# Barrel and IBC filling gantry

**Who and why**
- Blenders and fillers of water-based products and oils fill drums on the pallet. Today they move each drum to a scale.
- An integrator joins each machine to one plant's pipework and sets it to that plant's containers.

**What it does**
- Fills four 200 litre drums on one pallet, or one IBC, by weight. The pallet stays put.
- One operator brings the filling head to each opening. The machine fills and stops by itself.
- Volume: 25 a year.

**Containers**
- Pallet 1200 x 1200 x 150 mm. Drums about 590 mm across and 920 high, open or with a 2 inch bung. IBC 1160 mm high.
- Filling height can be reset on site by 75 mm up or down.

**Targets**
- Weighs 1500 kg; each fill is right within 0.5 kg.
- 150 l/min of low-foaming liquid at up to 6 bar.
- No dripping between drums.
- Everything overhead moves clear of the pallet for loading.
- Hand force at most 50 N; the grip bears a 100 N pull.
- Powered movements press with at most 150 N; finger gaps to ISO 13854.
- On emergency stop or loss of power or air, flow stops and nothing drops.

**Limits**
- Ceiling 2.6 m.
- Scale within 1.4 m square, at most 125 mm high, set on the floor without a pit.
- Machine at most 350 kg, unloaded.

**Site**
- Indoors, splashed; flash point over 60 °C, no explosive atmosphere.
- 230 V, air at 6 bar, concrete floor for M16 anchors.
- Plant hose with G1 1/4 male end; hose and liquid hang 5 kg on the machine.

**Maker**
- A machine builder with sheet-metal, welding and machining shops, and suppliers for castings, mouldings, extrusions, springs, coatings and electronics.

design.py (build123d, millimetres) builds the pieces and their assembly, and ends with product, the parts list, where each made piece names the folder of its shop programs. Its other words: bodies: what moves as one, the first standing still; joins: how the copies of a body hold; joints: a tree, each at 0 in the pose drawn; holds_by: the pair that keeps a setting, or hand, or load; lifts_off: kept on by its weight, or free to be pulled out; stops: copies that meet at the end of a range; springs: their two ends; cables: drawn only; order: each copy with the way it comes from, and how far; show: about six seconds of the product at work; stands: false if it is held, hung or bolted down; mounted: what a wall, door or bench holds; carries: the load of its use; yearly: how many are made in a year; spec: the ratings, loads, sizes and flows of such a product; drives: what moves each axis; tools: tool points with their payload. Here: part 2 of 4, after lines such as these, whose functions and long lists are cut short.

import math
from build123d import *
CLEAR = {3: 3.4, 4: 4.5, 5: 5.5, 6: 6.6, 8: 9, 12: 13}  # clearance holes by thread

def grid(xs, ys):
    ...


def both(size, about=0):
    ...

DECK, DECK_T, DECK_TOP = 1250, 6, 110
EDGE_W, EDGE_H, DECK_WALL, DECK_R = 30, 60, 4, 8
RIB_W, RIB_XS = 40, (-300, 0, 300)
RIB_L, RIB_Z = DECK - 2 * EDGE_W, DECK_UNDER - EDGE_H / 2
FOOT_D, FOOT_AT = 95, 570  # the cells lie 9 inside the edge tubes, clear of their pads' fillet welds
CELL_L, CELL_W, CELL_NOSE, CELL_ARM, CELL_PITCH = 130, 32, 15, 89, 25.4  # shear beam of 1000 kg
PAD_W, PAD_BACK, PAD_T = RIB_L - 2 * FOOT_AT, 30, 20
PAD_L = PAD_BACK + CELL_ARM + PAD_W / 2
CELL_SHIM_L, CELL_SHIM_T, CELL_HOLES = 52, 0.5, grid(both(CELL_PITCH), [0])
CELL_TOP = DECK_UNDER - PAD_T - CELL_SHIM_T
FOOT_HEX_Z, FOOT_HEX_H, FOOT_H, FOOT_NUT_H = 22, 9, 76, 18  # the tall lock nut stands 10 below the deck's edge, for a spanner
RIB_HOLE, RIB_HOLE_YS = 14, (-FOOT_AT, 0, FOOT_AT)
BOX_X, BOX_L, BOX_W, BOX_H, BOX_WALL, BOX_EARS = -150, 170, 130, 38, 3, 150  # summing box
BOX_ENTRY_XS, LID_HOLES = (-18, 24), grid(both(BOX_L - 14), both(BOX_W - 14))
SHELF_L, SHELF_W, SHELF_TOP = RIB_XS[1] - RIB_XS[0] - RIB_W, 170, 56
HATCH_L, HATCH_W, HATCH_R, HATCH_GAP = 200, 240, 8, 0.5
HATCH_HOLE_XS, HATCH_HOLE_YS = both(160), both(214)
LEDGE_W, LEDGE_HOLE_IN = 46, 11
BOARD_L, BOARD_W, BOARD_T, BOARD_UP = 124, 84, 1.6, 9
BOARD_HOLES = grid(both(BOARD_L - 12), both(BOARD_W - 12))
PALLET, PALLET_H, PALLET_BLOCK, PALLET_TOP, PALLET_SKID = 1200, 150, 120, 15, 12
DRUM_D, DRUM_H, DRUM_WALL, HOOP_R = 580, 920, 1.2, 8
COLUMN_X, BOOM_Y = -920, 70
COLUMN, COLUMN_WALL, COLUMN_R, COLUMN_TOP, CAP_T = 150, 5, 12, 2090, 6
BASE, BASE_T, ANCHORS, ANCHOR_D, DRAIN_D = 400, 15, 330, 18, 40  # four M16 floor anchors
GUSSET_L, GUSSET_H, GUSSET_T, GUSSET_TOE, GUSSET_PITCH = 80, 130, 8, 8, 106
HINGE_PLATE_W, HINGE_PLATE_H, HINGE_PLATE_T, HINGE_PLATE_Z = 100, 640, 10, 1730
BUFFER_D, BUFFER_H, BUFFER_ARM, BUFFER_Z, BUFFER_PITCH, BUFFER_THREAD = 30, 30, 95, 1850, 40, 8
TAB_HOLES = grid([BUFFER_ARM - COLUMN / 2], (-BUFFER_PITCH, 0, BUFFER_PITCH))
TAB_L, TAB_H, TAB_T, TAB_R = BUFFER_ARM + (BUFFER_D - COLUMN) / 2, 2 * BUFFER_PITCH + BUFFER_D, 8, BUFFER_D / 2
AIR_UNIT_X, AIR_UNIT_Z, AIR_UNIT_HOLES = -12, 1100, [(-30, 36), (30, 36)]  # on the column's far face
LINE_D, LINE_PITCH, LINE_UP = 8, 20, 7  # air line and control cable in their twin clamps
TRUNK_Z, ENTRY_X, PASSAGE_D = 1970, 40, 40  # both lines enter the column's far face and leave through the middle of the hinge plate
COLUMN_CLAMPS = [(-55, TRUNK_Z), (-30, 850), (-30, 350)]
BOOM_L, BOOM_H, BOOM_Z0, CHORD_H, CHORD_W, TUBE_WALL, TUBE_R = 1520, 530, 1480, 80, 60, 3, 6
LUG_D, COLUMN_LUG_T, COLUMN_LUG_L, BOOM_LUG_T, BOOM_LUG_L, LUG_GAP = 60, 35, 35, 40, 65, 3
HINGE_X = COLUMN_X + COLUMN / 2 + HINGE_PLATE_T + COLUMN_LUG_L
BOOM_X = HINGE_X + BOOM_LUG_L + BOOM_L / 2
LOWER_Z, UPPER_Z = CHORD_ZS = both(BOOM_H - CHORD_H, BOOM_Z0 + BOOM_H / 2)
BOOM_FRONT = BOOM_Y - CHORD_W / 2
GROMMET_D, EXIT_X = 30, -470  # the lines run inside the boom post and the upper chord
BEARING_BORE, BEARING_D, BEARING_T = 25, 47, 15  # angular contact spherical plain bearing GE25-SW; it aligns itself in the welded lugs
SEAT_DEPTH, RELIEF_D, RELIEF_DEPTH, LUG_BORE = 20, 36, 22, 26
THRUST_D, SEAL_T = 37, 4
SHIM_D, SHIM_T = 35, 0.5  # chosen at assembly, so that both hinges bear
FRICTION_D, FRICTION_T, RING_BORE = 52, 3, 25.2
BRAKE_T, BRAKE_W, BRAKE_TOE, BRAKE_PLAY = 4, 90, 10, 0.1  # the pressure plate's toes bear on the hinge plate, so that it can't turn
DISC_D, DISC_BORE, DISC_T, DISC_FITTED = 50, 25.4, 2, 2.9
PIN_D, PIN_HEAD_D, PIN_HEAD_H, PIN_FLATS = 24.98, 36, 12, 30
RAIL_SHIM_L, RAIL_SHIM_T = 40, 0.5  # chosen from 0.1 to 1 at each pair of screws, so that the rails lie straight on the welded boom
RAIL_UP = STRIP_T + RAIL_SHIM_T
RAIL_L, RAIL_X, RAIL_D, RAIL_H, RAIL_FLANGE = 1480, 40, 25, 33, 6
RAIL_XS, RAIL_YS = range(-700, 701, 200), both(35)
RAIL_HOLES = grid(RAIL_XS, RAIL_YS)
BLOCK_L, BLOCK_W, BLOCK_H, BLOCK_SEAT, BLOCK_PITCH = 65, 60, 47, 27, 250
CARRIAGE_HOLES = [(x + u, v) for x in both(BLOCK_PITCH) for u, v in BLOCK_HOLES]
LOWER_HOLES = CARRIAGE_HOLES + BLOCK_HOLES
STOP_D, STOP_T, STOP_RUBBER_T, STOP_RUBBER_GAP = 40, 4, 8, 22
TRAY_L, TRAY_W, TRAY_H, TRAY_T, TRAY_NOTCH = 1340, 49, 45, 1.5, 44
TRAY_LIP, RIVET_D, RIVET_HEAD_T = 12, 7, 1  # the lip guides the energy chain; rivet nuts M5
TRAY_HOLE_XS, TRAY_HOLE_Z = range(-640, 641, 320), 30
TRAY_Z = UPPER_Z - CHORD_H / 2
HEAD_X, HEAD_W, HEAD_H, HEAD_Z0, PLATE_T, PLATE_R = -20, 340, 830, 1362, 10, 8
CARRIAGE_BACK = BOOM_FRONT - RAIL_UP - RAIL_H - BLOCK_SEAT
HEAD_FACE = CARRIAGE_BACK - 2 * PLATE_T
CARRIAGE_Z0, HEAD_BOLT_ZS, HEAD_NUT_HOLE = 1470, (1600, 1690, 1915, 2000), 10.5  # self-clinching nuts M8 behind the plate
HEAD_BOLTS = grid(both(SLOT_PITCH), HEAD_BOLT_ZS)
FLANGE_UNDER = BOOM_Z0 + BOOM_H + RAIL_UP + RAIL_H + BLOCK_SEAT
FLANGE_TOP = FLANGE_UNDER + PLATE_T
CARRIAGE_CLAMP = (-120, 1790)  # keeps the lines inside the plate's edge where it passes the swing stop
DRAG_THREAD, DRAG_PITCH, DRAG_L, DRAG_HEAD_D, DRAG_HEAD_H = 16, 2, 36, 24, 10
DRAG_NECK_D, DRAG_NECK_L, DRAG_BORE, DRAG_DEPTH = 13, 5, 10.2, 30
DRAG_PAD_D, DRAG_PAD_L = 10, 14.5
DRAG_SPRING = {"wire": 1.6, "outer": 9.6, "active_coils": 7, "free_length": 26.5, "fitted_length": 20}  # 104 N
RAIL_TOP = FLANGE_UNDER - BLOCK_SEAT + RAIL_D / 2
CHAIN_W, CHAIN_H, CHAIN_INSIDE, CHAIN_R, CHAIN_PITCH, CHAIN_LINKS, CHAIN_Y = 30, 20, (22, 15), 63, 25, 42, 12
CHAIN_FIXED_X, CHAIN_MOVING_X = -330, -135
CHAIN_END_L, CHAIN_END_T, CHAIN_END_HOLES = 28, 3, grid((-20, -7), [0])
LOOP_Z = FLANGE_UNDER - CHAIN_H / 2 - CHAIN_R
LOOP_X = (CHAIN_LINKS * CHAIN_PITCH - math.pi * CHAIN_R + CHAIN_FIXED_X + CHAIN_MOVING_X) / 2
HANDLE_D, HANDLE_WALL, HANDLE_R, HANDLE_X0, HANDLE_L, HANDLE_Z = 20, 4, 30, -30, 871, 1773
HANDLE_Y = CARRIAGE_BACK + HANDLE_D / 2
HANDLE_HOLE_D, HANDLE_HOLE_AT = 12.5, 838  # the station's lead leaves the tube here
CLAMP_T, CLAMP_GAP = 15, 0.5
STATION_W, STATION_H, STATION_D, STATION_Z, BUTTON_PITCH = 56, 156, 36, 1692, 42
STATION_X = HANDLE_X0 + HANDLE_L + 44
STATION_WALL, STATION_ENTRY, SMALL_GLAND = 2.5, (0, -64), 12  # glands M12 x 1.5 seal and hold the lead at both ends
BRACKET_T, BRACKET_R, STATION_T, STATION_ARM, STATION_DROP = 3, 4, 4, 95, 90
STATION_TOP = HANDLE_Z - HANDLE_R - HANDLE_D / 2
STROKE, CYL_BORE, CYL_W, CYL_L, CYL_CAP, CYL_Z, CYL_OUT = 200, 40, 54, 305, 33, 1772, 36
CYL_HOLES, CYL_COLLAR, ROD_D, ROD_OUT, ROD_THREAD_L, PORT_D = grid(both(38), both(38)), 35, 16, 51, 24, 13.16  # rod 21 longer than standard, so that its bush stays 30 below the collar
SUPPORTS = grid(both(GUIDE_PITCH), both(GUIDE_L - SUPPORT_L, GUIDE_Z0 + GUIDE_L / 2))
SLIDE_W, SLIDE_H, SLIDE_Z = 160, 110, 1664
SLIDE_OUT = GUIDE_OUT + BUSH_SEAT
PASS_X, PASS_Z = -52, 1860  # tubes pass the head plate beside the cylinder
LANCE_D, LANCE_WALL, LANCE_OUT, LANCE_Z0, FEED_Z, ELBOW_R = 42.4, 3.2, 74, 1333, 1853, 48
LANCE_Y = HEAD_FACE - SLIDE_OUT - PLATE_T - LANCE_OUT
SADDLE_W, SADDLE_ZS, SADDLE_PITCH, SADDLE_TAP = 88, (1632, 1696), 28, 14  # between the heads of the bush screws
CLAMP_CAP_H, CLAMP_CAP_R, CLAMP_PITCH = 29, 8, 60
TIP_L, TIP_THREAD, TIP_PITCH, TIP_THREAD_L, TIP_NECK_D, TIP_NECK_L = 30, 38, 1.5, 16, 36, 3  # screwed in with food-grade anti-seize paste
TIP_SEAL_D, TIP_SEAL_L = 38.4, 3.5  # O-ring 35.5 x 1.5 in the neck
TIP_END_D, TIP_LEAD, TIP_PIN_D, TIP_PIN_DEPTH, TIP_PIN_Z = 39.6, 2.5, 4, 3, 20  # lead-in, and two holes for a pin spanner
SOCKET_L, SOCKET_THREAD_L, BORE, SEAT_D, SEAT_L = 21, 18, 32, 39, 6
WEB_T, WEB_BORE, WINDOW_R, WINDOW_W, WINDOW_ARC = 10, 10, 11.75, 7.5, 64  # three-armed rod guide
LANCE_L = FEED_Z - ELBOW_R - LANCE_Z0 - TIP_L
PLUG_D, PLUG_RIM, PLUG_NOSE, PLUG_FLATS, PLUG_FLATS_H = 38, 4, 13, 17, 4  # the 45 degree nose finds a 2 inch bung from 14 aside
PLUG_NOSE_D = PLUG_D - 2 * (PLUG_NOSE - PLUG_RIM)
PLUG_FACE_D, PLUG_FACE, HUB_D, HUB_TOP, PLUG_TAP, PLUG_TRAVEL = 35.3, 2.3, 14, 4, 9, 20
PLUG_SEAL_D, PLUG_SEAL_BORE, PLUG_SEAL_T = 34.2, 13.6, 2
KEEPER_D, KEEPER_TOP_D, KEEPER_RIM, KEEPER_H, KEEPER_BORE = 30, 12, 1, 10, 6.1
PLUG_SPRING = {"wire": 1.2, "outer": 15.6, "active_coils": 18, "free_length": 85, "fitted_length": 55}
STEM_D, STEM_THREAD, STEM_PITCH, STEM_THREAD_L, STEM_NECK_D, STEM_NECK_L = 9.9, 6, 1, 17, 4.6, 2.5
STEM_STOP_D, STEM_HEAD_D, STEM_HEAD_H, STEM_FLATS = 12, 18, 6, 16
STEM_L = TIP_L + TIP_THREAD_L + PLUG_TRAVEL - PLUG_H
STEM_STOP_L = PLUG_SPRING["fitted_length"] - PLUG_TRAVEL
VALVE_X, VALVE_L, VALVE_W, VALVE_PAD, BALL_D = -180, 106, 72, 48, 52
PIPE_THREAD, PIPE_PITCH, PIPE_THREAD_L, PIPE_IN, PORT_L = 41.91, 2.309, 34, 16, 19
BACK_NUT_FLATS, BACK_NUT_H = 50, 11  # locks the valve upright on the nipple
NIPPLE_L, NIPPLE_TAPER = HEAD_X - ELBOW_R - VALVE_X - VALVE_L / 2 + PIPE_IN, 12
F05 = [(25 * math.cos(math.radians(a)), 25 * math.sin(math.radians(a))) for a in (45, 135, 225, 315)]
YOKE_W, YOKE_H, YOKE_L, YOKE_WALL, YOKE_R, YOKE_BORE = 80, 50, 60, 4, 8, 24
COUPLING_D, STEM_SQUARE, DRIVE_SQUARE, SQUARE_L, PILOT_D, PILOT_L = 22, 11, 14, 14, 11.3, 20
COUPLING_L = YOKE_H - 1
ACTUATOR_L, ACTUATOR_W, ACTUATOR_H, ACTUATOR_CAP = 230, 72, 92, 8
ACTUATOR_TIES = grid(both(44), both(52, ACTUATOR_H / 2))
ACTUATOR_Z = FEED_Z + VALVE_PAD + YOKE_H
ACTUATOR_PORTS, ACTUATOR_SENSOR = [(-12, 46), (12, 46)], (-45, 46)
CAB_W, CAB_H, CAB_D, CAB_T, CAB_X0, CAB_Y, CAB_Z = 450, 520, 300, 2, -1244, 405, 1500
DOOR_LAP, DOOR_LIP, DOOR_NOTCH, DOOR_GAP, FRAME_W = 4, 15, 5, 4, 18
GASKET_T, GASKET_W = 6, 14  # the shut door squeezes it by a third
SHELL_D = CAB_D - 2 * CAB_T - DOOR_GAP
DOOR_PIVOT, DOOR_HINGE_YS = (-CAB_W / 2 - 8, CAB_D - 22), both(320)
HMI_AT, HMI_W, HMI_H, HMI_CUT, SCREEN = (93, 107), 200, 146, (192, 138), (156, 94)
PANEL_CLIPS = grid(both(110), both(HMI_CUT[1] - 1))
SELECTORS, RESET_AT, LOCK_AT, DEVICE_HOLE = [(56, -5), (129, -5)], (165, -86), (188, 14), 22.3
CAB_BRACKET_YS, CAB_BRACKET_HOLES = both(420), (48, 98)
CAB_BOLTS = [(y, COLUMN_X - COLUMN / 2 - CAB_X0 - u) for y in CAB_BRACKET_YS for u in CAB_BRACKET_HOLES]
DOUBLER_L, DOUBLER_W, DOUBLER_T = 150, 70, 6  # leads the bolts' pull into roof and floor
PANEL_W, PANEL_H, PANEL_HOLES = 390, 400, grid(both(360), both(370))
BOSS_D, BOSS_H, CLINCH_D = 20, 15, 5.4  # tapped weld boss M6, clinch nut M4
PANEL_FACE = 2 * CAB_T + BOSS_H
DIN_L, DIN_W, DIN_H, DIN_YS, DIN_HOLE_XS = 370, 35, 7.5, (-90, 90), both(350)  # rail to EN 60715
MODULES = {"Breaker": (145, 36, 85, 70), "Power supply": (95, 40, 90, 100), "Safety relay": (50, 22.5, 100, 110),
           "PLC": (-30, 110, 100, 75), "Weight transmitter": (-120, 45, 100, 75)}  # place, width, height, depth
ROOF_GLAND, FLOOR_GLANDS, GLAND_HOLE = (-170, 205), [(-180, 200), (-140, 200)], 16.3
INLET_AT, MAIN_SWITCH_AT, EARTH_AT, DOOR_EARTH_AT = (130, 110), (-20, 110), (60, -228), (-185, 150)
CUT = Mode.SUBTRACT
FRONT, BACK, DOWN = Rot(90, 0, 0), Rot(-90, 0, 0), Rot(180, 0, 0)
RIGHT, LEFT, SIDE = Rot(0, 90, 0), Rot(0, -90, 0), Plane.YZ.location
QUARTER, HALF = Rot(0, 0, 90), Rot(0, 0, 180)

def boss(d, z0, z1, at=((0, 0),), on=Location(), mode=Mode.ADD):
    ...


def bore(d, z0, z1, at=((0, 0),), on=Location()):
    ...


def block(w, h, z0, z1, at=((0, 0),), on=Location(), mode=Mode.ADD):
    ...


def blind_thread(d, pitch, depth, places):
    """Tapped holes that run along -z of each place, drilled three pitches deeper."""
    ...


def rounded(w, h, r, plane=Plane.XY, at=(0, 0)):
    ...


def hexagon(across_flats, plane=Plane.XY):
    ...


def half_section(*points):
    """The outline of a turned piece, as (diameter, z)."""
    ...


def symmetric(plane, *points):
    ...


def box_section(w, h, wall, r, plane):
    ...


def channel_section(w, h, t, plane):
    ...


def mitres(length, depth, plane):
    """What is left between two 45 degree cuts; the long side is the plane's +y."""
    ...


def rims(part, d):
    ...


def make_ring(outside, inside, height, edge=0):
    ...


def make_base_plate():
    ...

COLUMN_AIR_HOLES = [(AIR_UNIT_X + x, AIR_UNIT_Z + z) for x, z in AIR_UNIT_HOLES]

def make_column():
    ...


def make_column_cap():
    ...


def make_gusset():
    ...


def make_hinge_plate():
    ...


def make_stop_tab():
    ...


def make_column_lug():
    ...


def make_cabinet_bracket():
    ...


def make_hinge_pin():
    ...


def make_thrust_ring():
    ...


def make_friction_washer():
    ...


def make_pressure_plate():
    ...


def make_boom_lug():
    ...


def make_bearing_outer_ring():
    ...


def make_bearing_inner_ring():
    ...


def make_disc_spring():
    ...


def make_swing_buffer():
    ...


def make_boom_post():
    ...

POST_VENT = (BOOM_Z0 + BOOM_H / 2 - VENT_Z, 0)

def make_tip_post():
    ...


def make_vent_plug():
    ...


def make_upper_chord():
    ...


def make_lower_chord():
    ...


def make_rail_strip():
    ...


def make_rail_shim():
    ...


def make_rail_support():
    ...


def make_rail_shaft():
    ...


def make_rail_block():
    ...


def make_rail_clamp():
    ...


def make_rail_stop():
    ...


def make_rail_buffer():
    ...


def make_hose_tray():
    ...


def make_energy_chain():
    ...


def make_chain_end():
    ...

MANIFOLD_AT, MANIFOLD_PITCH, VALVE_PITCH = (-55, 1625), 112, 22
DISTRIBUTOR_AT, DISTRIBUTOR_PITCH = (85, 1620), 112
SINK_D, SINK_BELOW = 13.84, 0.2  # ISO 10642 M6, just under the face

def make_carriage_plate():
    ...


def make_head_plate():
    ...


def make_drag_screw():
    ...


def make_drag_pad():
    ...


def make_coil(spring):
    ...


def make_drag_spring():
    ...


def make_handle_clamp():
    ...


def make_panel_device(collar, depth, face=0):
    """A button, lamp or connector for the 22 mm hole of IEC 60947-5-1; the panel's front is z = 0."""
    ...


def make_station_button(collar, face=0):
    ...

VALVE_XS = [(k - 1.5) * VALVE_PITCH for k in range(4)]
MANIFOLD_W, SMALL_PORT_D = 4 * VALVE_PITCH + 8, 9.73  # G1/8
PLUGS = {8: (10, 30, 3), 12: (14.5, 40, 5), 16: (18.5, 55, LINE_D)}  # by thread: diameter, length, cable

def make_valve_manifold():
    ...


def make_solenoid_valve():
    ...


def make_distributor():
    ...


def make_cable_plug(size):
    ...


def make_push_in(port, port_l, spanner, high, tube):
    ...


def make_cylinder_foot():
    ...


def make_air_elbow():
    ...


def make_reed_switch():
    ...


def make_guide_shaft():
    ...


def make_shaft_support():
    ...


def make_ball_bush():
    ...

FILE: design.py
def make_lance_saddle():
    with BuildPart() as saddle:
        with BuildSketch():
            with Locations((0, CLAMP_GAP)):
                Rectangle(SADDLE_W, LANCE_OUT - CLAMP_GAP, align=(Align.CENTER, Align.MIN))
            Circle(LANCE_D / 2, mode=CUT)
        extrude(amount=CLAMP_T)
        blind_thread(6, 1, SADDLE_TAP, [Pos(x, CLAMP_GAP, CLAMP_T / 2) * FRONT for x in both(CLAMP_PITCH)])
        blind_thread(6, 1, SADDLE_TAP, [Pos(x, LANCE_OUT, CLAMP_T / 2) * BACK for x in both(SADDLE_PITCH)])
    return saddle.part


def make_lance_clamp():
    with BuildPart() as clamp:
        with BuildSketch() as outline:
            with Locations((0, -CLAMP_GAP)):
                Rectangle(SADDLE_W, CLAMP_CAP_H - CLAMP_GAP, align=(Align.CENTER, Align.MAX))
            fillet(outline.vertices().group_by(Axis.Y)[0], CLAMP_CAP_R)
            Circle(LANCE_D / 2, mode=CUT)
        extrude(amount=CLAMP_T)
        bore(CLEAR[6], 0, CLAMP_CAP_H, grid(both(CLAMP_PITCH), [CLAMP_T / 2]), FRONT)
    return clamp.part


# ---------------------------------------------------------------- lance and valves

def make_lance_tube():
    with BuildPart() as tube:
        boss(LANCE_D, 0, LANCE_L)
        bore(LANCE_D - 2 * LANCE_WALL, 0, LANCE_L)
        bore(TIP_THREAD - TIP_PITCH, 0, SOCKET_L)
        bore(TIP_THREAD, 0, SOCKET_THREAD_L)
        bore(TIP_SEAL_D, 0, TIP_SEAL_L)
        chamfer(rims(tube, TIP_SEAL_D)[0], 0.5)
    return tube.part


TIP_PINS = [Rot(0, 0, a) * Pos(LANCE_D / 2, 0, TIP_PIN_Z) * RIGHT for a in (0, 180)]


def make_lance_tip():
    top, neck = TIP_L + TIP_THREAD_L, TIP_L + TIP_NECK_L
    with BuildPart() as tip:
        revolve(half_section((SEAT_D, 0), (TIP_END_D, 0), (LANCE_D, TIP_LEAD), (LANCE_D, TIP_L), (TIP_NECK_D, TIP_L), (TIP_NECK_D, neck),
                             (TIP_THREAD, neck), (TIP_THREAD, top - 1), (TIP_THREAD - 2, top), (WEB_BORE, top), (WEB_BORE, top - WEB_T),
                             (BORE, top - WEB_T), (BORE, SEAT_L)), Axis.Z)
        with BuildSketch(Plane.XY.offset(top)):
            for start in (0, 120, 240):
                with BuildLine(mode=Mode.PRIVATE) as window:
                    CenterArc((0, 0), WINDOW_R, start, WINDOW_ARC)
                SlotArc(window.edge(), WINDOW_W)
        extrude(amount=-WEB_T, mode=CUT)
        for pin in TIP_PINS:
            bore(TIP_PIN_D, -TIP_PIN_DEPTH, 0, on=pin)
    return tip.part


def make_valve_plug():
    with BuildPart() as plug:
        revolve(half_section((0, -PLUG_NOSE), (PLUG_NOSE_D, -PLUG_NOSE), (PLUG_D, -PLUG_RIM), (PLUG_D, 0), (PLUG_FACE_D, PLUG_FACE),
                             (HUB_D, PLUG_FACE), (HUB_D, HUB_TOP), (0, HUB_TOP)), Axis.Z)
        blind_thread(STEM_THREAD, STEM_PITCH, PLUG_TAP, [Pos(0, 0, HUB_TOP)])
        block(PLUG_D, 10, -PLUG_NOSE, PLUG_FLATS_H - PLUG_NOSE, grid([0], both(PLUG_FLATS + 10)), mode=CUT)  # spanner flats
    return plug.part


def make_plug_seal():
    return make_ring(PLUG_SEAL_D, PLUG_SEAL_BORE, PLUG_SEAL_T)


def make_seal_keeper():
    with BuildPart() as keeper:
        revolve(half_section((KEEPER_BORE, 0), (KEEPER_D, 0), (KEEPER_D, KEEPER_RIM), (KEEPER_TOP_D, KEEPER_H), (KEEPER_BORE, KEEPER_H)), Axis.Z)
    return keeper.part


def make_valve_rod():
    head = STEM_L + STEM_STOP_L
    with BuildPart() as rod:
        revolve(half_section((0, -STEM_THREAD_L), (STEM_THREAD - 1.4, -STEM_THREAD_L), (STEM_THREAD, 0.7 - STEM_THREAD_L), (STEM_THREAD, -STEM_NECK_L),
                             (STEM_NECK_D, -STEM_NECK_L), (STEM_NECK_D, 0), (STEM_D - 1, 0), (STEM_D, 0.5), (STEM_D, STEM_L), (STEM_STOP_D, STEM_L),
                             (STEM_STOP_D, head), (STEM_HEAD_D, head), (STEM_HEAD_D, head + STEM_HEAD_H), (0, head + STEM_HEAD_H)), Axis.Z)
        block(STEM_HEAD_D, 4, head, head + STEM_HEAD_H, grid([0], both(STEM_FLATS + 4)), mode=CUT)  # spanner flats
    return rod.part


def make_valve_spring():
    return make_coil(PLUG_SPRING)


def make_o_ring(inside, cord):
    with BuildPart() as ring:
        Torus((inside + cord) / 2, cord / 2)
    return ring.part


def make_lance_elbow():
    with BuildPart() as elbow:
        with BuildSketch():
            Circle(LANCE_D / 2)
            Circle(LANCE_D / 2 - LANCE_WALL, mode=CUT)
        revolve(axis=Axis((-ELBOW_R, 0, 0), (0, -1, 0)), revolution_arc=90)
    return elbow.part


def make_inlet_nipple():
    shoulder = NIPPLE_L - PIPE_THREAD_L
    with BuildPart() as nipple:  # butt-weld end at z = 0, G1 1/4 at the other
        revolve(half_section((LANCE_D - 2 * LANCE_WALL, 0), (LANCE_D, 0), (LANCE_D, shoulder - 1), (PIPE_THREAD, shoulder), (PIPE_THREAD, NIPPLE_L - 1.5),
                             (PIPE_THREAD - 3, NIPPLE_L), (BORE, NIPPLE_L), (BORE, NIPPLE_TAPER)), Axis.Z)
    return nipple.part


def make_back_nut():
    with BuildPart() as nut:
        extrude(hexagon(BACK_NUT_FLATS), BACK_NUT_H)
        bore(PIPE_THREAD, 0, BACK_NUT_H)
    return nut.part


def make_ball_valve_body():
    ties = grid(both(VALVE_W - 18), both(VALVE_W - 18))
    with BuildPart() as body:
        extrude(hexagon(52, Plane.YZ), VALVE_L / 2, both=True)
        extrude(rounded(VALVE_W - 4, VALVE_W - 4, 8, Plane.YZ), 28, both=True)
        for x in both(66):
            extrude(rounded(VALVE_W, VALVE_W, 8, Plane.YZ.offset(x)), 5, both=True)
        with BuildSketch(Plane.YZ):
            with Locations(*ties):
                RegularPolygon(5.5, 6, major_radius=False)
        extrude(amount=43, both=True)
        boss(34, 0, VALVE_PAD)
        extrude(rounded(58, 58, 6, Plane.XY.offset(VALVE_PAD)), -10)
        Sphere(BALL_D / 2 + 0.05, mode=CUT)
        bore(BORE, *both(VALVE_L), on=SIDE)
        for x in both(VALVE_L):
            bore(PIPE_THREAD, *both(2 * PORT_L, x), on=SIDE)
        bore(18.1, 0, VALVE_PAD)
        bore(6, VALVE_PAD - 10, VALVE_PAD, F05)
    return body.part


def make_valve_ball():
    with BuildPart() as ball:
        Sphere(BALL_D / 2)
        boss(18, 0, VALVE_PAD + 0.5)
        extrude(rounded(STEM_SQUARE - 0.1, STEM_SQUARE - 0.1, 1.5, Plane.XY.offset(VALVE_PAD)), SQUARE_L - 1)
        bore(BORE, *both(BALL_D), on=FRONT)
    return ball.part


def make_valve_yoke():
    with BuildPart() as yoke:
        extrude(box_section(YOKE_W, YOKE_H, YOKE_WALL, YOKE_R, Plane.XZ), YOKE_L / 2, both=True)
        bore(YOKE_BORE, *both(YOKE_H))
        bore(CLEAR[6], *both(YOKE_H), F05)  # ISO 5211 F05
    return yoke.part


def make_valve_coupling():
    with BuildPart() as coupling:
        boss(COUPLING_D, 0, COUPLING_L)
        extrude(rounded(DRIVE_SQUARE - 0.1, DRIVE_SQUARE - 0.1, 2, Plane.XY.offset(COUPLING_L)), SQUARE_L)
        bore(PILOT_D, 0, PILOT_L)
        block(STEM_SQUARE, STEM_SQUARE, 0, SQUARE_L, mode=CUT)
    return coupling.part


def actuator_section(less):
    w, h = ACTUATOR_W / 2 - less, ACTUATOR_H - less
    return symmetric(Plane.YZ, (w - 8, less), (w, 20), (w, h - 20), (w - 14, h))


def make_actuator_housing():
    with BuildPart() as housing:
        extrude(actuator_section(0), ACTUATOR_L / 2, both=True)
        bore(26.1, 0, ACTUATOR_H)
        bore(34.1, 29.95, 62.05)
        bore(6, 0, 10, F05)  # ISO 5211 F05
        for end in both(ACTUATOR_L):
            bore(6, *both(24, end), ACTUATOR_TIES, SIDE)
        bore(PORT_D, -ACTUATOR_W / 2, 10 - ACTUATOR_W / 2, ACTUATOR_PORTS, FRONT)
        block(5, 50, -ACTUATOR_W / 2, 5 - ACTUATOR_W / 2, [ACTUATOR_SENSOR], FRONT, CUT)
    return housing.part


def make_actuator_cap():
    with BuildPart() as cap:
        extrude(actuator_section(1), ACTUATOR_CAP)
        bore(11, 3, ACTUATOR_CAP, ACTUATOR_TIES, SIDE)
        bore(CLEAR[6], 0, ACTUATOR_CAP, ACTUATOR_TIES, SIDE)
        extrude(hexagon(13, Plane((ACTUATOR_CAP, 0, ACTUATOR_H / 2), z_dir=(1, 0, 0))), 6)  # sets the fine-flow position
    return cap.part


def make_actuator_pinion():
    with BuildPart() as pinion:
        boss(26, 0, ACTUATOR_H + 1)
        boss(34, 30, 62)
        boss(34, ACTUATOR_H + 1, ACTUATOR_H + 20)
        block(6, 32, ACTUATOR_H + 20, ACTUATOR_H + 24)  # pointer, in line with the ball's bore
        block(DRIVE_SQUARE, DRIVE_SQUARE, 0, SQUARE_L + 2, mode=CUT)
    return pinion.part


# ---------------------------------------------------------------- cabinet

def make_cabinet_shell():
    with BuildPart() as shell:
        extrude(channel_section(CAB_W, SHELL_D, CAB_T, Plane.XZ), CAB_H / 2 - CAB_T, both=True)
        bore(CLEAR[8], -CAB_W / 2, 0, CAB_BOLTS, SIDE)
        bore(DEVICE_HOLE, 0, CAB_W / 2, [MAIN_SWITCH_AT], SIDE)
    return shell.part


def make_cabinet_doubler():
    edge = CAB_H / 2 - CAB_T - CAB_BRACKET_YS[1]
    with BuildPart() as doubler:
        extrude(rounded(DOUBLER_L, DOUBLER_W, 3, at=(0, edge - DOUBLER_W / 2)), DOUBLER_T)
        bore(8.5, 0, DOUBLER_T, grid(both(CAB_BRACKET_HOLES[1] - CAB_BRACKET_HOLES[0]), [0]))
    return doubler.part


def cabinet_plan():
    with BuildSketch() as plan:
        Rectangle(CAB_W, SHELL_D, align=(Align.CENTER, Align.MIN))
        fillet(plan.vertices().group_by(Axis.Y)[0], 2 * CAB_T)
    return plan.sketch


def make_cabinet_roof():
    with BuildPart() as roof:
        extrude(cabinet_plan(), CAB_T)
        bore(GLAND_HOLE, 0, CAB_T, [ROOF_GLAND])
    return roof.part


def make_cabinet_floor():
    with BuildPart() as floor:
        extrude(cabinet_plan(), CAB_T)
        bore(GLAND_HOLE, 0, CAB_T, FLOOR_GLANDS)
        bore(DEVICE_HOLE, 0, CAB_T, [INLET_AT])
    return floor.part


def make_cabinet_frame():
    with BuildPart() as frame:
        block(CAB_W, CAB_H, 0, CAB_T)
        extrude(rounded(CAB_W - 2 * FRAME_W, CAB_H - 2 * FRAME_W, 5), CAB_T, mode=CUT)
    return frame.part


def make_door_gasket():
    with BuildPart() as gasket:
        extrude(box_section(CAB_W - 2, CAB_H - 2, GASKET_W, GASKET_W + 2, Plane.XY), GASKET_T)
    return gasket.part


def make_cabinet_door():
    w, h = CAB_W + 2 * DOOR_LAP, CAB_H + 2 * DOOR_LAP
    with BuildPart() as door:  # lies face down
        extrude(channel_section(w, DOOR_LIP, CAB_T, Plane.XZ), h / 2 - DOOR_NOTCH, both=True)
        extrude(channel_section(h, DOOR_LIP, CAB_T, Plane.YZ), w / 2 - DOOR_NOTCH, both=True)
        block(*HMI_CUT, -CAB_T, 0, [HMI_AT], DOWN, CUT)
        bore(DEVICE_HOLE, -CAB_T, 0, [*SELECTORS, RESET_AT, LOCK_AT], DOWN)
    return door.part


def make_mounting_panel():
    with BuildPart() as panel:
        extrude(rounded(PANEL_W, PANEL_H, 5), CAB_T)
        bore(8, 0, CAB_T, PANEL_HOLES)
        bore(CLINCH_D, 0, CAB_T, grid(DIN_HOLE_XS, DIN_YS))
    return panel.part


def make_door_hinge_pin():
    with BuildPart() as half:
        boss(12, -30, 0)
        block(8, 5, -30, 0, [(4, 0)])
        boss(7, 0, 22)
    return half.part


def make_door_hinge_leaf():
    with BuildPart() as half:
        boss(12, 0, 30)
        block(4, 17, 0, 30, [(2, -8.5)])
        bore(7.1, 0, 23)
    return half.part


def make_lock_barrel():
    with BuildPart() as barrel:
        boss(28, 0, 4)
        boss(22, -8, 0)
        bore(13.1, -8, 4)
    return barrel.part


def make_lock_knob():
    with BuildPart() as knob:
        boss(13, -8, 4)
        boss(22, 4, 8)
        extrude(rounded(7, 30, 3, Plane.XY.offset(8)), 12)
        block(8, 8, -11, -8)
    return knob.part


def make_lock_cam():
    with BuildPart() as cam:  # a quarter turn brings it 12 mm behind the frame
        extrude(rounded(18, 40, 5, at=(0, -11)), -3)
        block(8, 8, -3, 0, mode=CUT)
    return cam.part


def make_touch_panel():
    with BuildPart() as panel:
        extrude(rounded(HMI_W, HMI_H, 5), 6)
        block(HMI_CUT[0] - 1, HMI_CUT[1] - 1, -32, 0)
        block(*SCREEN, 4, 6, mode=CUT)
        block(14, 8, -22, -18, PANEL_CLIPS, mode=CUT)
    return panel.part


def make_panel_clip():
    with BuildPart() as clip:  # hooks into the touch panel; its screw bears on the door
        block(14, 12, -22, -12, [(0, 6)])
        block(14, 8, -22, -18)
        bore(4, -22, -12, [(0, 6)])
    return clip.part


def make_touch_screen():
    with BuildPart() as screen:
        block(*SCREEN, 0, 1.5)
    return screen.part


def make_selector(depth):
    with BuildPart() as selector:
        add(make_panel_device(9, depth, 3))
        extrude(rounded(8, 30, 3, Plane.XY.offset(12)), 13)
    return selector.part


def make_din_rail():
    with BuildPart() as rail:
        extrude(symmetric(Plane.YZ, (13.5, 0), (13.5, DIN_H - 1), (DIN_W / 2, DIN_H - 1), (DIN_W / 2, DIN_H), (12.5, DIN_H), (12.5, 1)), DIN_L / 2, both=True)
        bore(5.2, 0, 1, grid(DIN_HOLE_XS, [0]))
    return rail.part


def make_din_module(w, h, depth, ways=1):
    with BuildPart() as module:  # the rail's face is z = 0
        extrude(symmetric(Plane.YZ, (h / 2, -4), (h / 2, depth - 16), (h / 2 - 14, depth - 16), (h / 2 - 14, depth)), w / 2, both=True)
        block(w, DIN_W, -1, 0, mode=CUT)
        block(w, DIN_W - 1.6, -4, -1, mode=CUT)
        block(3, 4, depth - 20, depth - 16, grid([(k + 0.5) * w / ways - w / 2 for k in range(ways)], both(h - 14)), mode=CUT)  # terminals
    return module.part


AIR_UNIT_PORTS = [Pos(-42, 0, 23) * LEFT, Pos(42, 0, 23) * RIGHT]  # G1/4, in and out


def make_air_unit():
    with BuildPart() as unit:  # on its bracket at z = 0, upright along y
        block(84, 70, 0, 3, [(0, 12)])
        block(84, 40, 0, 46)
        boss(36, -105, 0, [(0, -25)], BACK)  # filter bowl
        boss(30, 0, 62, [(0, -25)], BACK)  # regulator knob
        boss(28, 46, 54)  # gauge
        boss(20, 46, 56, [(-29, 0)])  # lockable shut-off
        bore(CLEAR[5], 0, 3, AIR_UNIT_HOLES)
        for port in AIR_UNIT_PORTS:
            bore(PORT_D, -10, 0, on=port)
    return unit.part


# ---------------------------------------------------------------- scale and load

def make_deck_plate():
    with BuildPart() as deck:
        extrude(rounded(DECK, DECK, 2), DECK_T)
        extrude(rounded(HATCH_L + 2 * HATCH_GAP, HATCH_W + 2 * HATCH_GAP, HATCH_R, at=(BOX_X, 0)), DECK_T, mode=CUT)
    return deck.part


def make_deck_hatch():
    with BuildPart() as hatch:  # the corners are trimmed from above, with the scale on its feet
        extrude(rounded(HATCH_L, HATCH_W, HATCH_R), DECK_T)
        with Locations(*[(x, y, DECK_T) for x, y in grid(HATCH_HOLE_XS, HATCH_HOLE_YS)]):
            CounterSinkHole(CLEAR[6] / 2, SINK_D / 2, counter_sink_angle=90)
    return hatch.part


def make_hatch_ledge():
    with BuildPart() as ledge:
        extrude(rounded(HATCH_L, LEDGE_W, 3, at=(0, LEDGE_W / 2 - LEDGE_HOLE_IN)), DECK_T)
        bore(6, 0, DECK_T, grid(HATCH_HOLE_XS, [0]))
    return ledge.part


def make_box_shelf():
    with BuildPart() as shelf:
        block(SHELF_L, SHELF_W, 0, DECK_T)
        bore(6, 0, DECK_T, grid([0], both(BOX_EARS)))
    return shelf.part


def make_deck_edge():
    with BuildPart() as edge:
        extrude(box_section(EDGE_W, EDGE_H, DECK_WALL, DECK_R, Plane.YZ), DECK / 2 + 1, both=True)
        extrude(mitres(DECK, EDGE_W, Plane.XY), EDGE_H, both=True, mode=Mode.INTERSECT)
        bore(CLEAR[6], -EDGE_H, 0)  # vent and drain
    return edge.part


def make_deck_rib():
    with BuildPart() as rib:
        extrude(box_section(RIB_W, EDGE_H, DECK_WALL, DECK_R, Plane.YZ), RIB_L / 2, both=True)
        bore(RIB_HOLE, *both(RIB_W), grid(RIB_HOLE_YS, [0]), FRONT)
    return rib.part


def make_cell_pad():
    with BuildPart() as pad:  # reaches over the cell's nose, as its overload stop
        extrude(rounded(PAD_L, PAD_W, 3, at=(PAD_L / 2 - PAD_BACK, 0)), PAD_T)
        bore(12, 0, PAD_T, CELL_HOLES)
    return pad.part


def make_cell_shim():
    with BuildPart() as shim:
        extrude(rounded(CELL_SHIM_L, CELL_W, 2), CELL_SHIM_T)
        bore(CLEAR[12], 0, CELL_SHIM_T, CELL_HOLES)
    return shim.part


def make_load_cell():
    with BuildPart() as cell:  # the origin lies between its bolts
        block(CELL_L, CELL_W, *both(CELL_W), [(CELL_ARM + CELL_NOSE - CELL_L / 2, 0)])
        bore(CLEAR[12], *both(CELL_W), CELL_HOLES)
        bore(12, *both(CELL_W), [(CELL_ARM, 0)])
        for side in (FRONT, BACK):  # gauge pockets
            bore(22, 8, CELL_W, [(52, 0)], side)
    return cell.part


def make_scale_foot():
    with BuildPart() as foot:
        revolve(half_section((0, 0), (FOOT_D, 0), (FOOT_D, 8), (FOOT_D - 8, 12), (44, 16), (36, FOOT_HEX_Z), (12, FOOT_HEX_Z),
                             (12, FOOT_H), (0, FOOT_H)), Axis.Z)
        extrude(hexagon(19, Plane.XY.offset(FOOT_HEX_Z)), FOOT_HEX_H)
    return foot.part


BOX_ENTRY_Z = RIB_Z - SHELF_TOP
BOX_ENTRIES = [Pos(x, y, BOX_ENTRY_Z) * side for y, side in ((-BOX_W / 2, FRONT), (BOX_W / 2, BACK)) for x in BOX_ENTRY_XS] + [Pos(-BOX_L / 2, 0, BOX_ENTRY_Z) * LEFT]


def make_summing_box():
    with BuildPart() as box:
        extrude(rounded(BOX_L, BOX_W, 7), BOX_H)
        extrude(rounded(24, BOX_EARS + 20, 5), BOX_WALL)
        extrude(rounded(BOX_L - 2 * BOX_WALL, BOX_W - 2 * BOX_WALL, 4, Plane.XY.offset(BOX_WALL)), BOX_H, mode=CUT)
        boss(11, 0, BOX_H, LID_HOLES)
        boss(7, 0, BOARD_UP, BOARD_HOLES)
        bore(4, BOX_H - 10, BOX_H, LID_HOLES)
        bore(3, BOX_WALL, BOARD_UP, BOARD_HOLES)
        bore(CLEAR[6], 0, BOX_WALL, grid([0], both(BOX_EARS)))
        for entry in BOX_ENTRIES:
            bore(16, -BOX_WALL, 0, on=entry)
    return box.part


def make_summing_lid():
    with BuildPart() as lid:
        extrude(rounded(BOX_L, BOX_W, 7), BOX_WALL)
        bore(CLEAR[4], 0, BOX_WALL, LID_HOLES)
    return lid.part


def make_summing_board():
    with BuildPart() as board:
        block(BOARD_L, BOARD_W, 0, BOARD_T)
        bore(3.2, 0, BOARD_T, BOARD_HOLES)
    return board.part


def make_pallet():
    step = (PALLET - PALLET_BLOCK) / 2
    with BuildPart() as pallet:
        block(PALLET, PALLET, 0, PALLET_SKID)
        block(step - PALLET_BLOCK, step - PALLET_BLOCK, 0, PALLET_SKID, grid(both(step), both(step)), mode=CUT)
        block(PALLET_BLOCK, PALLET_BLOCK, 0, PALLET_H, grid((-step, 0, step), (-step, 0, step)))
        block(PALLET, PALLET, PALLET_H - PALLET_TOP, PALLET_H)
    return pallet.part


def make_drum():
    r, hoops = DRUM_D / 2, both(DRUM_H / 2, DRUM_H / 2)
    with BuildPart() as drum:
        with BuildSketch(Plane.XZ):
            for less, mode in ((0, Mode.ADD), (DRUM_WALL, CUT)):
                with Locations((0, less)):
                    Rectangle(r - less, DRUM_H, align=Align.MIN, mode=mode)
                with Locations(*grid([r - DRUM_WALL], hoops)):
                    Circle(HOOP_R - less, mode=mode)
        revolve(axis=Axis.Z)
    return drum.part


# ---------------------------------------------------------------- standard parts

KEY = {3: 2.5, 4: 3, 5: 4, 6: 5, 8: 6, 12: 10}
CAP_HEAD = {3: 5.5, 4: 7, 5: 8.5, 6: 10, 8: 13, 12: 18}
SPANNER = {5: 8, 6: 10, 8: 13, 12: 18, 16: 24, 22: 26, 24: 36}


def shank(d, length):
    return [(0, -length), (d - 1, -length), (d, 0.5 - length)]


def make_cap_screw(d, length):
    with BuildPart() as screw:
        revolve(half_section(*shank(d, length), (d, 0), (CAP_HEAD[d], 0), (CAP_HEAD[d], 0.9 * d), (CAP_HEAD[d] - 0.2 * d, d), (0, d)), Axis.Z)
        extrude(hexagon(KEY[d], Plane.XY.offset(d)), -0.55 * d, mode=CUT)
    return screw.part


def make_button_screw(d, length):
    head, high, key = {5: (9.5, 2.75, 3), 8: (14, 4.4, 5)}[d]
    with BuildPart() as screw:
        revolve(half_section(*shank(d, length), (d, 0), (head, 0), (head, 0.2 * high), (0.8 * head, 0.65 * high), (0.45 * head, high), (0, high)), Axis.Z)
        extrude(hexagon(key, Plane.XY.offset(high)), -0.6 * high, mode=CUT)
    return screw.part


def make_sunk_screw(d, length):
    with BuildPart() as screw:
        revolve(half_section(*shank(d, length), (d, -0.62 * d), (2.24 * d, 0), (0, 0)), Axis.Z)
        extrude(hexagon(KEY[d] - 1), -0.4 * d, mode=CUT)
    return screw.part


def make_set_screw(d, length):
    with BuildPart() as screw:
        revolve(half_section(*shank(d, length), (d, 0), (0, 0)), Axis.Z)
        extrude(hexagon(d / 2), -0.4 * d, mode=CUT)
    return screw.part


def make_bolt(d, length, head):
    with BuildPart() as bolt:
        revolve(half_section(*shank(d, length), (d, 0), (0, 0)), Axis.Z)
        extrude(hexagon(SPANNER[d]), head)
    return bolt.part

def make_nut(d, height, insert=0):
    with BuildPart() as nut:
        extrude(hexagon(SPANNER[d]), height)
        if insert:
            boss(0.88 * SPANNER[d], height, height + insert)
        bore(d, 0, height + insert)
    return nut.part


def make_rivet_nut():
    with BuildPart() as nut:
        boss(10, 0, RIVET_HEAD_T)
        boss(RIVET_D, -12, 0)
        bore(5, -12, 0)
        bore(5.6, -6.5, RIVET_HEAD_T)
    return nut.part


def make_clinch_nut(d, hole, body, high, shank_l):
    with BuildPart() as nut:
        boss(body, 0, high)
        boss(hole, -shank_l, 0)
        bore(d, -shank_l, high)
    return nut.part


def make_weld_stud():
    with BuildPart() as stud:
        boss(12, 0, 2)
        boss(6, 2, 14)
    return stud.part


def make_gland(d, thread_l, high, cable):
    with BuildPart() as gland:
        boss(d, -thread_l, 0)
        extrude(hexagon(d + 3), high - 6)
        boss(d + 1, high - 6, high)
        fillet(rims(gland, d + 1)[-1], 3)
        bore(cable + 0.2, -thread_l, high)
    return gland.part


def make_grommet(hole, wall, lip):
    with BuildPart() as grommet:
        revolve(half_section((0.8 * hole, -wall - 2), (hole + lip, -wall - 2), (hole + lip, -wall), (hole, -wall), (hole, 0), (hole + 5, 0),
                             (hole + 5, 2), (0.8 * hole, 2)), Axis.Z)
    return grommet.part


def make_line_clamp():
    with BuildPart() as clamp:  # the lines run along x
        extrude(rounded(16, LINE_PITCH + 16, 2), 2 * LINE_UP)
        bore(LINE_D + 0.2, -8, 8, grid(both(LINE_PITCH), [LINE_UP]), SIDE)
        bore(CLEAR[5], 0, 2 * LINE_UP)
    return clamp.part


# ---------------------------------------------------------------- places

AT_COLUMN = Pos(COLUMN_X, BOOM_Y)
COLUMN_FAR = BOOM_Y + COLUMN / 2
HINGES = [Pos(HINGE_X, BOOM_Y, z - BOOM_LUG_T / 2) for z in CHORD_ZS]
STOP_TABS = [Pos(HINGE_X - CHORD_W / 2 - BUFFER_H - TAB_T, y, BUFFER_Z) * SIDE * turn for y, turn in zip(both(COLUMN, BOOM_Y), (HALF, Location()))]
POSTS = [Pos(x, BOOM_Y, BOOM_Z0 + BOOM_H / 2) * turn for x, turn in zip(both(BOOM_L - CHORD_H, BOOM_X), (LEFT, RIGHT))]
COLUMN_ENTRY = Pos(COLUMN_X + ENTRY_X, COLUMN_FAR, TRUNK_Z) * BACK
COLUMN_EXIT = AT_COLUMN * Pos(COLUMN / 2, 0, HINGE_PLATE_Z) * SIDE
BOOM_ENTRY = POSTS[0] * Pos(0, 0, CHORD_H / 2)
CHAIN_ENDS = [Pos(CHAIN_FIXED_X, CHAIN_Y, TRAY_Z + TRAY_T), Pos(CHAIN_MOVING_X, CHAIN_Y, FLANGE_UNDER) * DOWN]
RAILS = [Pos(RAIL_X, BOOM_Y, BOOM_Z0 + BOOM_H + RAIL_UP), Pos(RAIL_X, BOOM_FRONT - RAIL_UP, LOWER_Z) * FRONT]
RAIL_ENDS = [rail * turn * Pos(RAIL_L / 2, 0, RAIL_H) * SIDE for turn in (HALF, Location()) for rail in RAILS]
SEATS = [rail * Pos(HEAD_X - RAIL_X, 0, RAIL_H + BLOCK_SEAT) for rail in RAILS]
ON_HEAD = Pos(HEAD_X, HEAD_FACE) * FRONT
ON_SUPPORTS = [ON_HEAD * Pos(x, z) * Rot(0, 0, 180 * (x < 0)) for x, z in SUPPORTS]
ON_SLIDE = ON_HEAD * Pos(0, SLIDE_Z, SLIDE_OUT)
CYL_Y = HEAD_FACE - CYL_OUT
CYL_FRONT = Plane((HEAD_X, CYL_Y, CYL_Z), (0, -1, 0), (0, 0, -1)).location
CYL_REAR = CYL_FRONT * Pos(0, 0, -CYL_L) * Rot(0, 180, 0)
CYL_PORT = Pos(0, CYL_W / 2, -CYL_CAP / 2) * BACK
REEDS = [(-8, CYL_CAP + 20), (8, CYL_L - CYL_CAP - 20)]  # slot and height on the barrel
ON_LANCE = Pos(HEAD_X, LANCE_Y, LANCE_Z0)
ON_VALVE, ON_ACTUATOR = Pos(VALVE_X, LANCE_Y, FEED_Z), Pos(VALVE_X, LANCE_Y, ACTUATOR_Z)
ON_DRAG = Pos(HEAD_X, BOOM_Y, RAIL_TOP)
ON_STATION = Pos(STATION_X, HANDLE_Y, STATION_Z) * SIDE
STATION_GLANDS = [Pos(HANDLE_X0 + HANDLE_HOLE_AT, HANDLE_Y, STATION_TOP - STATION_T) * DOWN, ON_STATION * Pos(*STATION_ENTRY) * DOWN]
IN_CABINET = Pos(CAB_X0, CAB_Y, CAB_Z) * SIDE
ON_DOOR = IN_CABINET * Pos(0, 0, CAB_D)
DOOR_HINGES = [IN_CABINET * Pos(DOOR_PIVOT[0], y, DOOR_PIVOT[1]) * BACK for y in DOOR_HINGE_YS]
CAB_GLANDS = [IN_CABINET * Pos(ROOF_GLAND[0], CAB_H / 2, ROOF_GLAND[1]) * BACK] + [IN_CABINET * Pos(x, -CAB_H / 2, z) * FRONT for x, z in FLOOR_GLANDS]
AT_INLET = IN_CABINET * Pos(INLET_AT[0], -CAB_H / 2, INLET_AT[1]) * FRONT
AT_MAIN_SWITCH = IN_CABINET * Pos(CAB_W / 2, *MAIN_SWITCH_AT) * RIGHT
AT_CLIPS = [ON_DOOR * Pos(*HMI_AT) * Pos(x, y) * Rot(0, 0, 180 * (y < 0)) for x, y in PANEL_CLIPS]
DOOR_DEVICES = [ON_DOOR * Pos(*at) for at in (*SELECTORS, RESET_AT, LOCK_AT)]
ON_DIN = {name: IN_CABINET * Pos(sizes[0], DIN_YS[1], PANEL_FACE + DIN_H) for name, sizes in MODULES.items()}
EARTHS = [IN_CABINET * Pos(*EARTH_AT, CAB_T), ON_DOOR * Pos(*DOOR_EARTH_AT, -CAB_T) * DOWN, IN_CABINET * Pos(-170, -CAB_H / 2, 255) * FRONT,
          *[Pos(COLUMN_X + x, COLUMN_FAR, z) * BACK for x, z in ((-45, 1195), (0, 200))], Pos(RIB_XS[0] - RIB_W / 2, -40, RIB_Z) * LEFT,
          ON_VALVE * Pos(YOKE_W / 2, 15, VALVE_PAD + YOKE_H / 2) * RIGHT]
ON_AIR_UNIT = Pos(COLUMN_X + AIR_UNIT_X, COLUMN_FAR, AIR_UNIT_Z) * BACK * HALF
ON_MANIFOLD, ON_DISTRIBUTOR = (ON_HEAD * Pos(*at, -2 * PLATE_T) * DOWN for at in (MANIFOLD_AT, DISTRIBUTOR_AT))
AT_CAB_BOLTS = [IN_CABINET * Pos(-CAB_W / 2, y, z) * RIGHT for y, z in CAB_BOLTS]
AT_TRAY_HOLES = [Pos(BOOM_X + x, BOOM_FRONT, TRAY_Z + TRAY_HOLE_Z) * FRONT for x in TRAY_HOLE_XS]
LINE_CLAMPS = [*[Pos(COLUMN_X + x, COLUMN_FAR, z) * BACK * Rot(0, 0, 90 * (z < CAB_Z)) for x, z in COLUMN_CLAMPS],
               ON_HEAD * Pos(*CARRIAGE_CLAMP, -2 * PLATE_T) * DOWN * QUARTER]
CORNERS = grid((-1, 1), (-1, 1))
ON_CELLS = [Pos(i * (FOOT_AT - CELL_ARM), j * FOOT_AT, CELL_TOP) * Rot(0, 0, 90 - 90 * i) for i, j in CORNERS]
IN_BOX = Pos(BOX_X, 0, SHELF_TOP)

if __name__ == "__main__":
    m3x6, m4x6, m4x12, m4x25, m5x10, m5x20, m5x25 = (make_cap_screw(*size) for size in ((3, 6), (4, 6), (4, 12), (4, 25), (5, 10), (5, 20), (5, 25)))
    m6x12, m6x16, m6x18, m6x20, m6x40, m6x45, m12x50 = (make_cap_screw(*size) for size in ((6, 12), (6, 16), (6, 18), (6, 20), (6, 40), (6, 45), (12, 50)))
    button_m5x12, button_m5x16, button_m8x16, button_m8x30 = (make_button_screw(*size) for size in ((5, 12), (5, 16), (8, 16), (8, 30)))
    sunk_m6x12, sunk_m6x20, set_m8x16 = make_sunk_screw(6, 12), make_sunk_screw(6, 20), make_set_screw(8, 16)
    bolt_m6x12, nut_m5, tall_m12 = make_bolt(6, 12, 4), make_nut(5, 4.7, 1.5), make_nut(12, FOOT_NUT_H)
    nut_m6, nut_m8, thin_m12, nut_m24 = make_nut(6, 5.2), make_nut(8, 6.8, 2.4), make_nut(12, 6), make_nut(24, 21.5, 7.2)
    washer_m8, washer_m24, gland_nut, panel_nut = make_ring(16, 8.4, 1.6), make_ring(44, 25, 4), make_nut(16, 4), make_nut(22, 4)
    weld_boss, weld_stud, gland, line_clamp = make_ring(BOSS_D, 6, BOSS_H), make_weld_stud(), make_gland(16, 7, 23, LINE_D), make_line_clamp()
    washer_m6, bonded_seal, shim = make_ring(12, 6.4, 1.6), make_ring(14, 8.7, 1), make_ring(SHIM_D, BEARING_BORE, SHIM_T)
    rivet_nut, clinch_nut, cabinet_doubler = make_rivet_nut(), make_clinch_nut(4, CLINCH_D, 7.9, 2, 0.9), make_cabinet_doubler()
    head_nut, small_gland, chain_end = make_clinch_nut(8, HEAD_NUT_HOLE, 12.7, 5.5, 1.4), make_gland(SMALL_GLAND, 6, 20, 6.5), make_chain_end()
    push_in_6, push_in_8 = make_push_in(SMALL_PORT_D, 6, 13, 19, 6), make_push_in(PORT_D, 7, 16, 21, LINE_D)
    plug_m8, plug_m12, plug_m16 = (make_cable_plug(size) for size in PLUGS)
    grommet, rib_bush = make_grommet(GROMMET_D, TUBE_WALL, 3), make_grommet(RIB_HOLE, RIB_W, 1)
    gusset, column_lug, cabinet_bracket, swing_buffer = make_gusset(), make_column_lug(), make_cabinet_bracket(), make_swing_buffer()
    hinge_pin, thrust_ring, friction_washer, disc_spring = make_hinge_pin(), make_thrust_ring(), make_friction_washer(), make_disc_spring()
    cup, cone, pressure_plate, stop_tab = make_bearing_outer_ring(), make_bearing_inner_ring(), make_pressure_plate(), make_stop_tab()
    hinge_seal, boom_lug = make_ring(BEARING_D, THRUST_D, SEAL_T), make_boom_lug()
    rail_strip, rail_shim, rail_support, rail_shaft = make_rail_strip(), make_rail_shim(), make_rail_support(), make_rail_shaft()
    rail_block, rail_stop, rail_buffer, handle_clamp = make_rail_block(), make_rail_stop(), make_rail_buffer(), make_handle_clamp()
    push_button, solenoid_valve, cylinder_foot, air_elbow = make_station_button(5, 2), make_solenoid_valve(), make_cylinder_foot(), make_air_elbow()
    reed_switch, guide_shaft, shaft_support, ball_bush = make_reed_switch(), make_guide_shaft(), make_shaft_support(), make_ball_bush()
    saddle, lance_clamp, actuator_cap = make_lance_saddle(), make_lance_clamp(), make_actuator_cap()
    door_pin, door_leaf, selector, din_rail, panel_clip = make_door_hinge_pin(), make_door_hinge_leaf(), make_selector(40), make_din_rail(), make_panel_clip()
    deck_edge, deck_rib, cell_pad, hatch_ledge = make_deck_edge(), make_deck_rib(), make_cell_pad(), make_hatch_ledge()
    load_cell, cell_shim, scale_foot, drum = make_load_cell(), make_cell_shim(), make_scale_foot(), make_drum()

    assembly = Compound(children=[
        AT_COLUMN * make_base_plate(),  # Base plate-1
        AT_COLUMN * Pos(0, 0, BASE_T) * make_column(),  # Column-1
        AT_COLUMN * Pos(0, 0, COLUMN_TOP - CAP_T) * make_column_cap(),  # Column cap-1
        *[AT_COLUMN * Rot(0, 0, a) * Pos(COLUMN / 2, y + GUSSET_T / 2, BASE_T) * FRONT * gusset for a, y in grid((0, 90, 180, 270), both(GUSSET_PITCH))],  # Gusset
        AT_COLUMN * Pos(COLUMN / 2, 0, HINGE_PLATE_Z) * SIDE * make_hinge_plate(),  # Hinge plate-1
        *[at * Pos(0, 0, -LUG_GAP - COLUMN_LUG_T) * HALF * column_lug for at in HINGES],  # Column lug
        *[Plane((COLUMN_X - COLUMN / 2, CAB_Y - CAB_W / 2, CAB_Z + y), (0, 0, 1), (0, -1, 0)).location * cabinet_bracket for y in CAB_BRACKET_YS],  # Cabinet bracket
        *[at * stop_tab for at in STOP_TABS],  # Stop tab
        *[at * Pos(x, y, TAB_T) * swing_buffer for at in STOP_TABS for x, y in TAB_HOLES],  # Swing buffer
        COLUMN_ENTRY * make_grommet(GROMMET_D, COLUMN_WALL, 3),  # Column grommet-1
        COLUMN_EXIT * Pos(0, 0, HINGE_PLATE_T) * make_grommet(GROMMET_D, HINGE_PLATE_T, 3),  # Plate grommet-1
        ON_AIR_UNIT * make_air_unit(),  # Filter regulator-1
        *[Pos(COLUMN_X + x, COLUMN_FAR + 3, z) * BACK * m5x10 for x, z in COLUMN_AIR_HOLES],  # Regulator screw
        *[at * line_clamp for at in LINE_CLAMPS],  # Line clamp
        *[at * Pos(0, 0, 2 * LINE_UP) * m5x20 for at in LINE_CLAMPS],  # Line clamp screw

        *[at * Pos(0, 0, BOOM_LUG_T + FRICTION_T + BRAKE_T + DISC_FITTED) * hinge_pin for at in HINGES],  # Hinge pin
        *[at * Pos(0, 0, BOOM_LUG_T + FRICTION_T + BRAKE_T) * disc_spring for at in HINGES],  # Disc spring
        *[at * Pos(0, 0, BOOM_LUG_T + FRICTION_T) * Rot(0, 0, -90) * pressure_plate for at in HINGES],  # Pressure plate
        *[at * Pos(0, 0, BOOM_LUG_T) * friction_washer for at in HINGES],  # Friction washer
        *[at * Pos(0, 0, SEAT_DEPTH) * DOWN * cup for at in HINGES],  # Bearing cup
        *[at * Pos(0, 0, SEAT_DEPTH) * DOWN * cone for at in HINGES],  # Bearing cone
        *[at * hinge_seal for at in HINGES],  # Hinge seal
        *[at * Pos(0, 0, SHIM_T - LUG_GAP) * thrust_ring for at in HINGES],  # Thrust ring
        *[at * Pos(0, 0, -LUG_GAP) * shim for at in HINGES],  # Hinge shim
        *[at * Pos(0, 0, -LUG_GAP - COLUMN_LUG_T) * DOWN * washer_m24 for at in HINGES],  # Hinge washer
        *[at * Pos(0, 0, -LUG_GAP - COLUMN_LUG_T - 4) * DOWN * nut_m24 for at in HINGES],  # Hinge nut
        *[at * Pos(0, PIN_D / 2 + 16, -LUG_GAP - COLUMN_LUG_T / 2) * BACK * set_m8x16 for at in HINGES],  # Pin set screw

        Pos(BOOM_X, BOOM_Y, UPPER_Z) * make_upper_chord(),  # Upper chord-1
        Pos(BOOM_X, BOOM_Y, LOWER_Z) * DOWN * make_lower_chord(),  # Lower chord-1
        POSTS[0] * make_boom_post(),  # Boom post-1
        POSTS[1] * make_tip_post(),  # Tip post-1
        POSTS[1] * Pos(*POST_VENT, CHORD_H / 2) * make_vent_plug(),  # Vent plug-1
        *[at * boom_lug for at in HINGES],  # Boom lug
        *[at * Pos(0, 0, -RAIL_UP) * rail_strip for at in RAILS],  # Rail strip
        *[at * Pos(x, 0, -RAIL_SHIM_T) * rail_shim for at in RAILS for x in RAIL_XS],  # Rail shim
        *[at * rail_support for at in RAILS],  # Rail support
        *[at * Pos(0, 0, RAIL_H) * RIGHT * rail_shaft for at in RAILS],  # Rail shaft
        *[at * Pos(x, y, RAIL_FLANGE) * m6x16 for at in RAILS for x, y in RAIL_HOLES],  # Rail screw
        *[at * rail_stop for at in RAIL_ENDS],  # Rail stop
        *[at * Pos(0, 0, -STOP_RUBBER_T) * rail_buffer for at in RAIL_ENDS],  # Rail buffer
        *[at * Pos(0, 0, STOP_T) * button_m8x16 for at in RAIL_ENDS],  # Stop screw
        Pos(BOOM_X, BOOM_FRONT - RIVET_HEAD_T, TRAY_Z) * HALF * make_hose_tray(),  # Hose tray-1
        *[at * rivet_nut for at in AT_TRAY_HOLES],  # Tray rivet nut
        *[at * Pos(0, 0, RIVET_HEAD_T + TRAY_T) * button_m5x16 for at in AT_TRAY_HOLES],  # Tray screw
        BOOM_ENTRY * grommet,  # Boom grommet-1
        Pos(EXIT_X, BOOM_FRONT, UPPER_Z) * FRONT * grommet,  # Boom grommet-2
        Pos(LOOP_X, CHAIN_Y, LOOP_Z) * make_energy_chain(),  # Energy chain-1
        *[at * chain_end for at in CHAIN_ENDS],  # Chain end
        *[at * Pos(x, y, CHAIN_END_T) * button_m5x12 for at in CHAIN_ENDS for x, y in CHAIN_END_HOLES],  # Chain screw
        *[CHAIN_ENDS[0] * Pos(x, y, -TRAY_T) * DOWN * nut_m5 for x, y in CHAIN_END_HOLES],  # Chain nut

        *[at * Pos(x, 0) * rail_block for at in SEATS for x in both(BLOCK_PITCH)],  # Rail block
        SEATS[1] * make_rail_clamp(),  # Rail clamp-1
        Pos(HEAD_X, CARRIAGE_BACK - PLATE_T, FLANGE_TOP) * BACK * make_carriage_plate(),  # Carriage plate-1
        *[SEATS[0] * Pos(x, y, PLATE_T) * m6x20 for x, y in CARRIAGE_HOLES],  # Flange screw
        *[SEATS[1] * Pos(x, y, PLATE_T - SINK_BELOW) * sunk_m6x20 for x, y in LOWER_HOLES],  # Carriage screw
        ON_DRAG * make_drag_pad(),  # Drag pad-1
        ON_DRAG * Pos(0, 0, DRAG_PAD_L) * make_drag_spring(),  # Drag spring-1
        ON_DRAG * Pos(0, 0, DRAG_PAD_L + DRAG_SPRING["fitted_length"] - DRAG_DEPTH) * make_drag_screw(),  # Drag screw-1
        Pos(HEAD_X, BOOM_Y, FLANGE_TOP) * make_nut(DRAG_THREAD, 8),  # Drag nut-1
        ON_HEAD * Pos(0, HEAD_Z0, -PLATE_T) * make_head_plate(),  # Head plate-1
        *[ON_HEAD * Pos(x, z) * washer_m8 for x, z in HEAD_BOLTS],  # Head washer
        *[ON_HEAD * Pos(x, z, 1.6) * button_m8x30 for x, z in HEAD_BOLTS],  # Head screw
        *[ON_HEAD * Pos(x, z, -2 * PLATE_T) * DOWN * head_nut for x, z in HEAD_BOLTS],  # Head nut
        ON_HEAD * Pos(PASS_X, PASS_Z) * make_grommet(GROMMET_D, PLATE_T, 3),  # Head grommet-1
        ON_MANIFOLD * make_valve_manifold(),  # Valve manifold-1
        *[ON_MANIFOLD * Pos(x, 0, 30) * solenoid_valve for x in VALVE_XS],  # Solenoid valve
        ON_DISTRIBUTOR * make_distributor(),  # Distributor-1
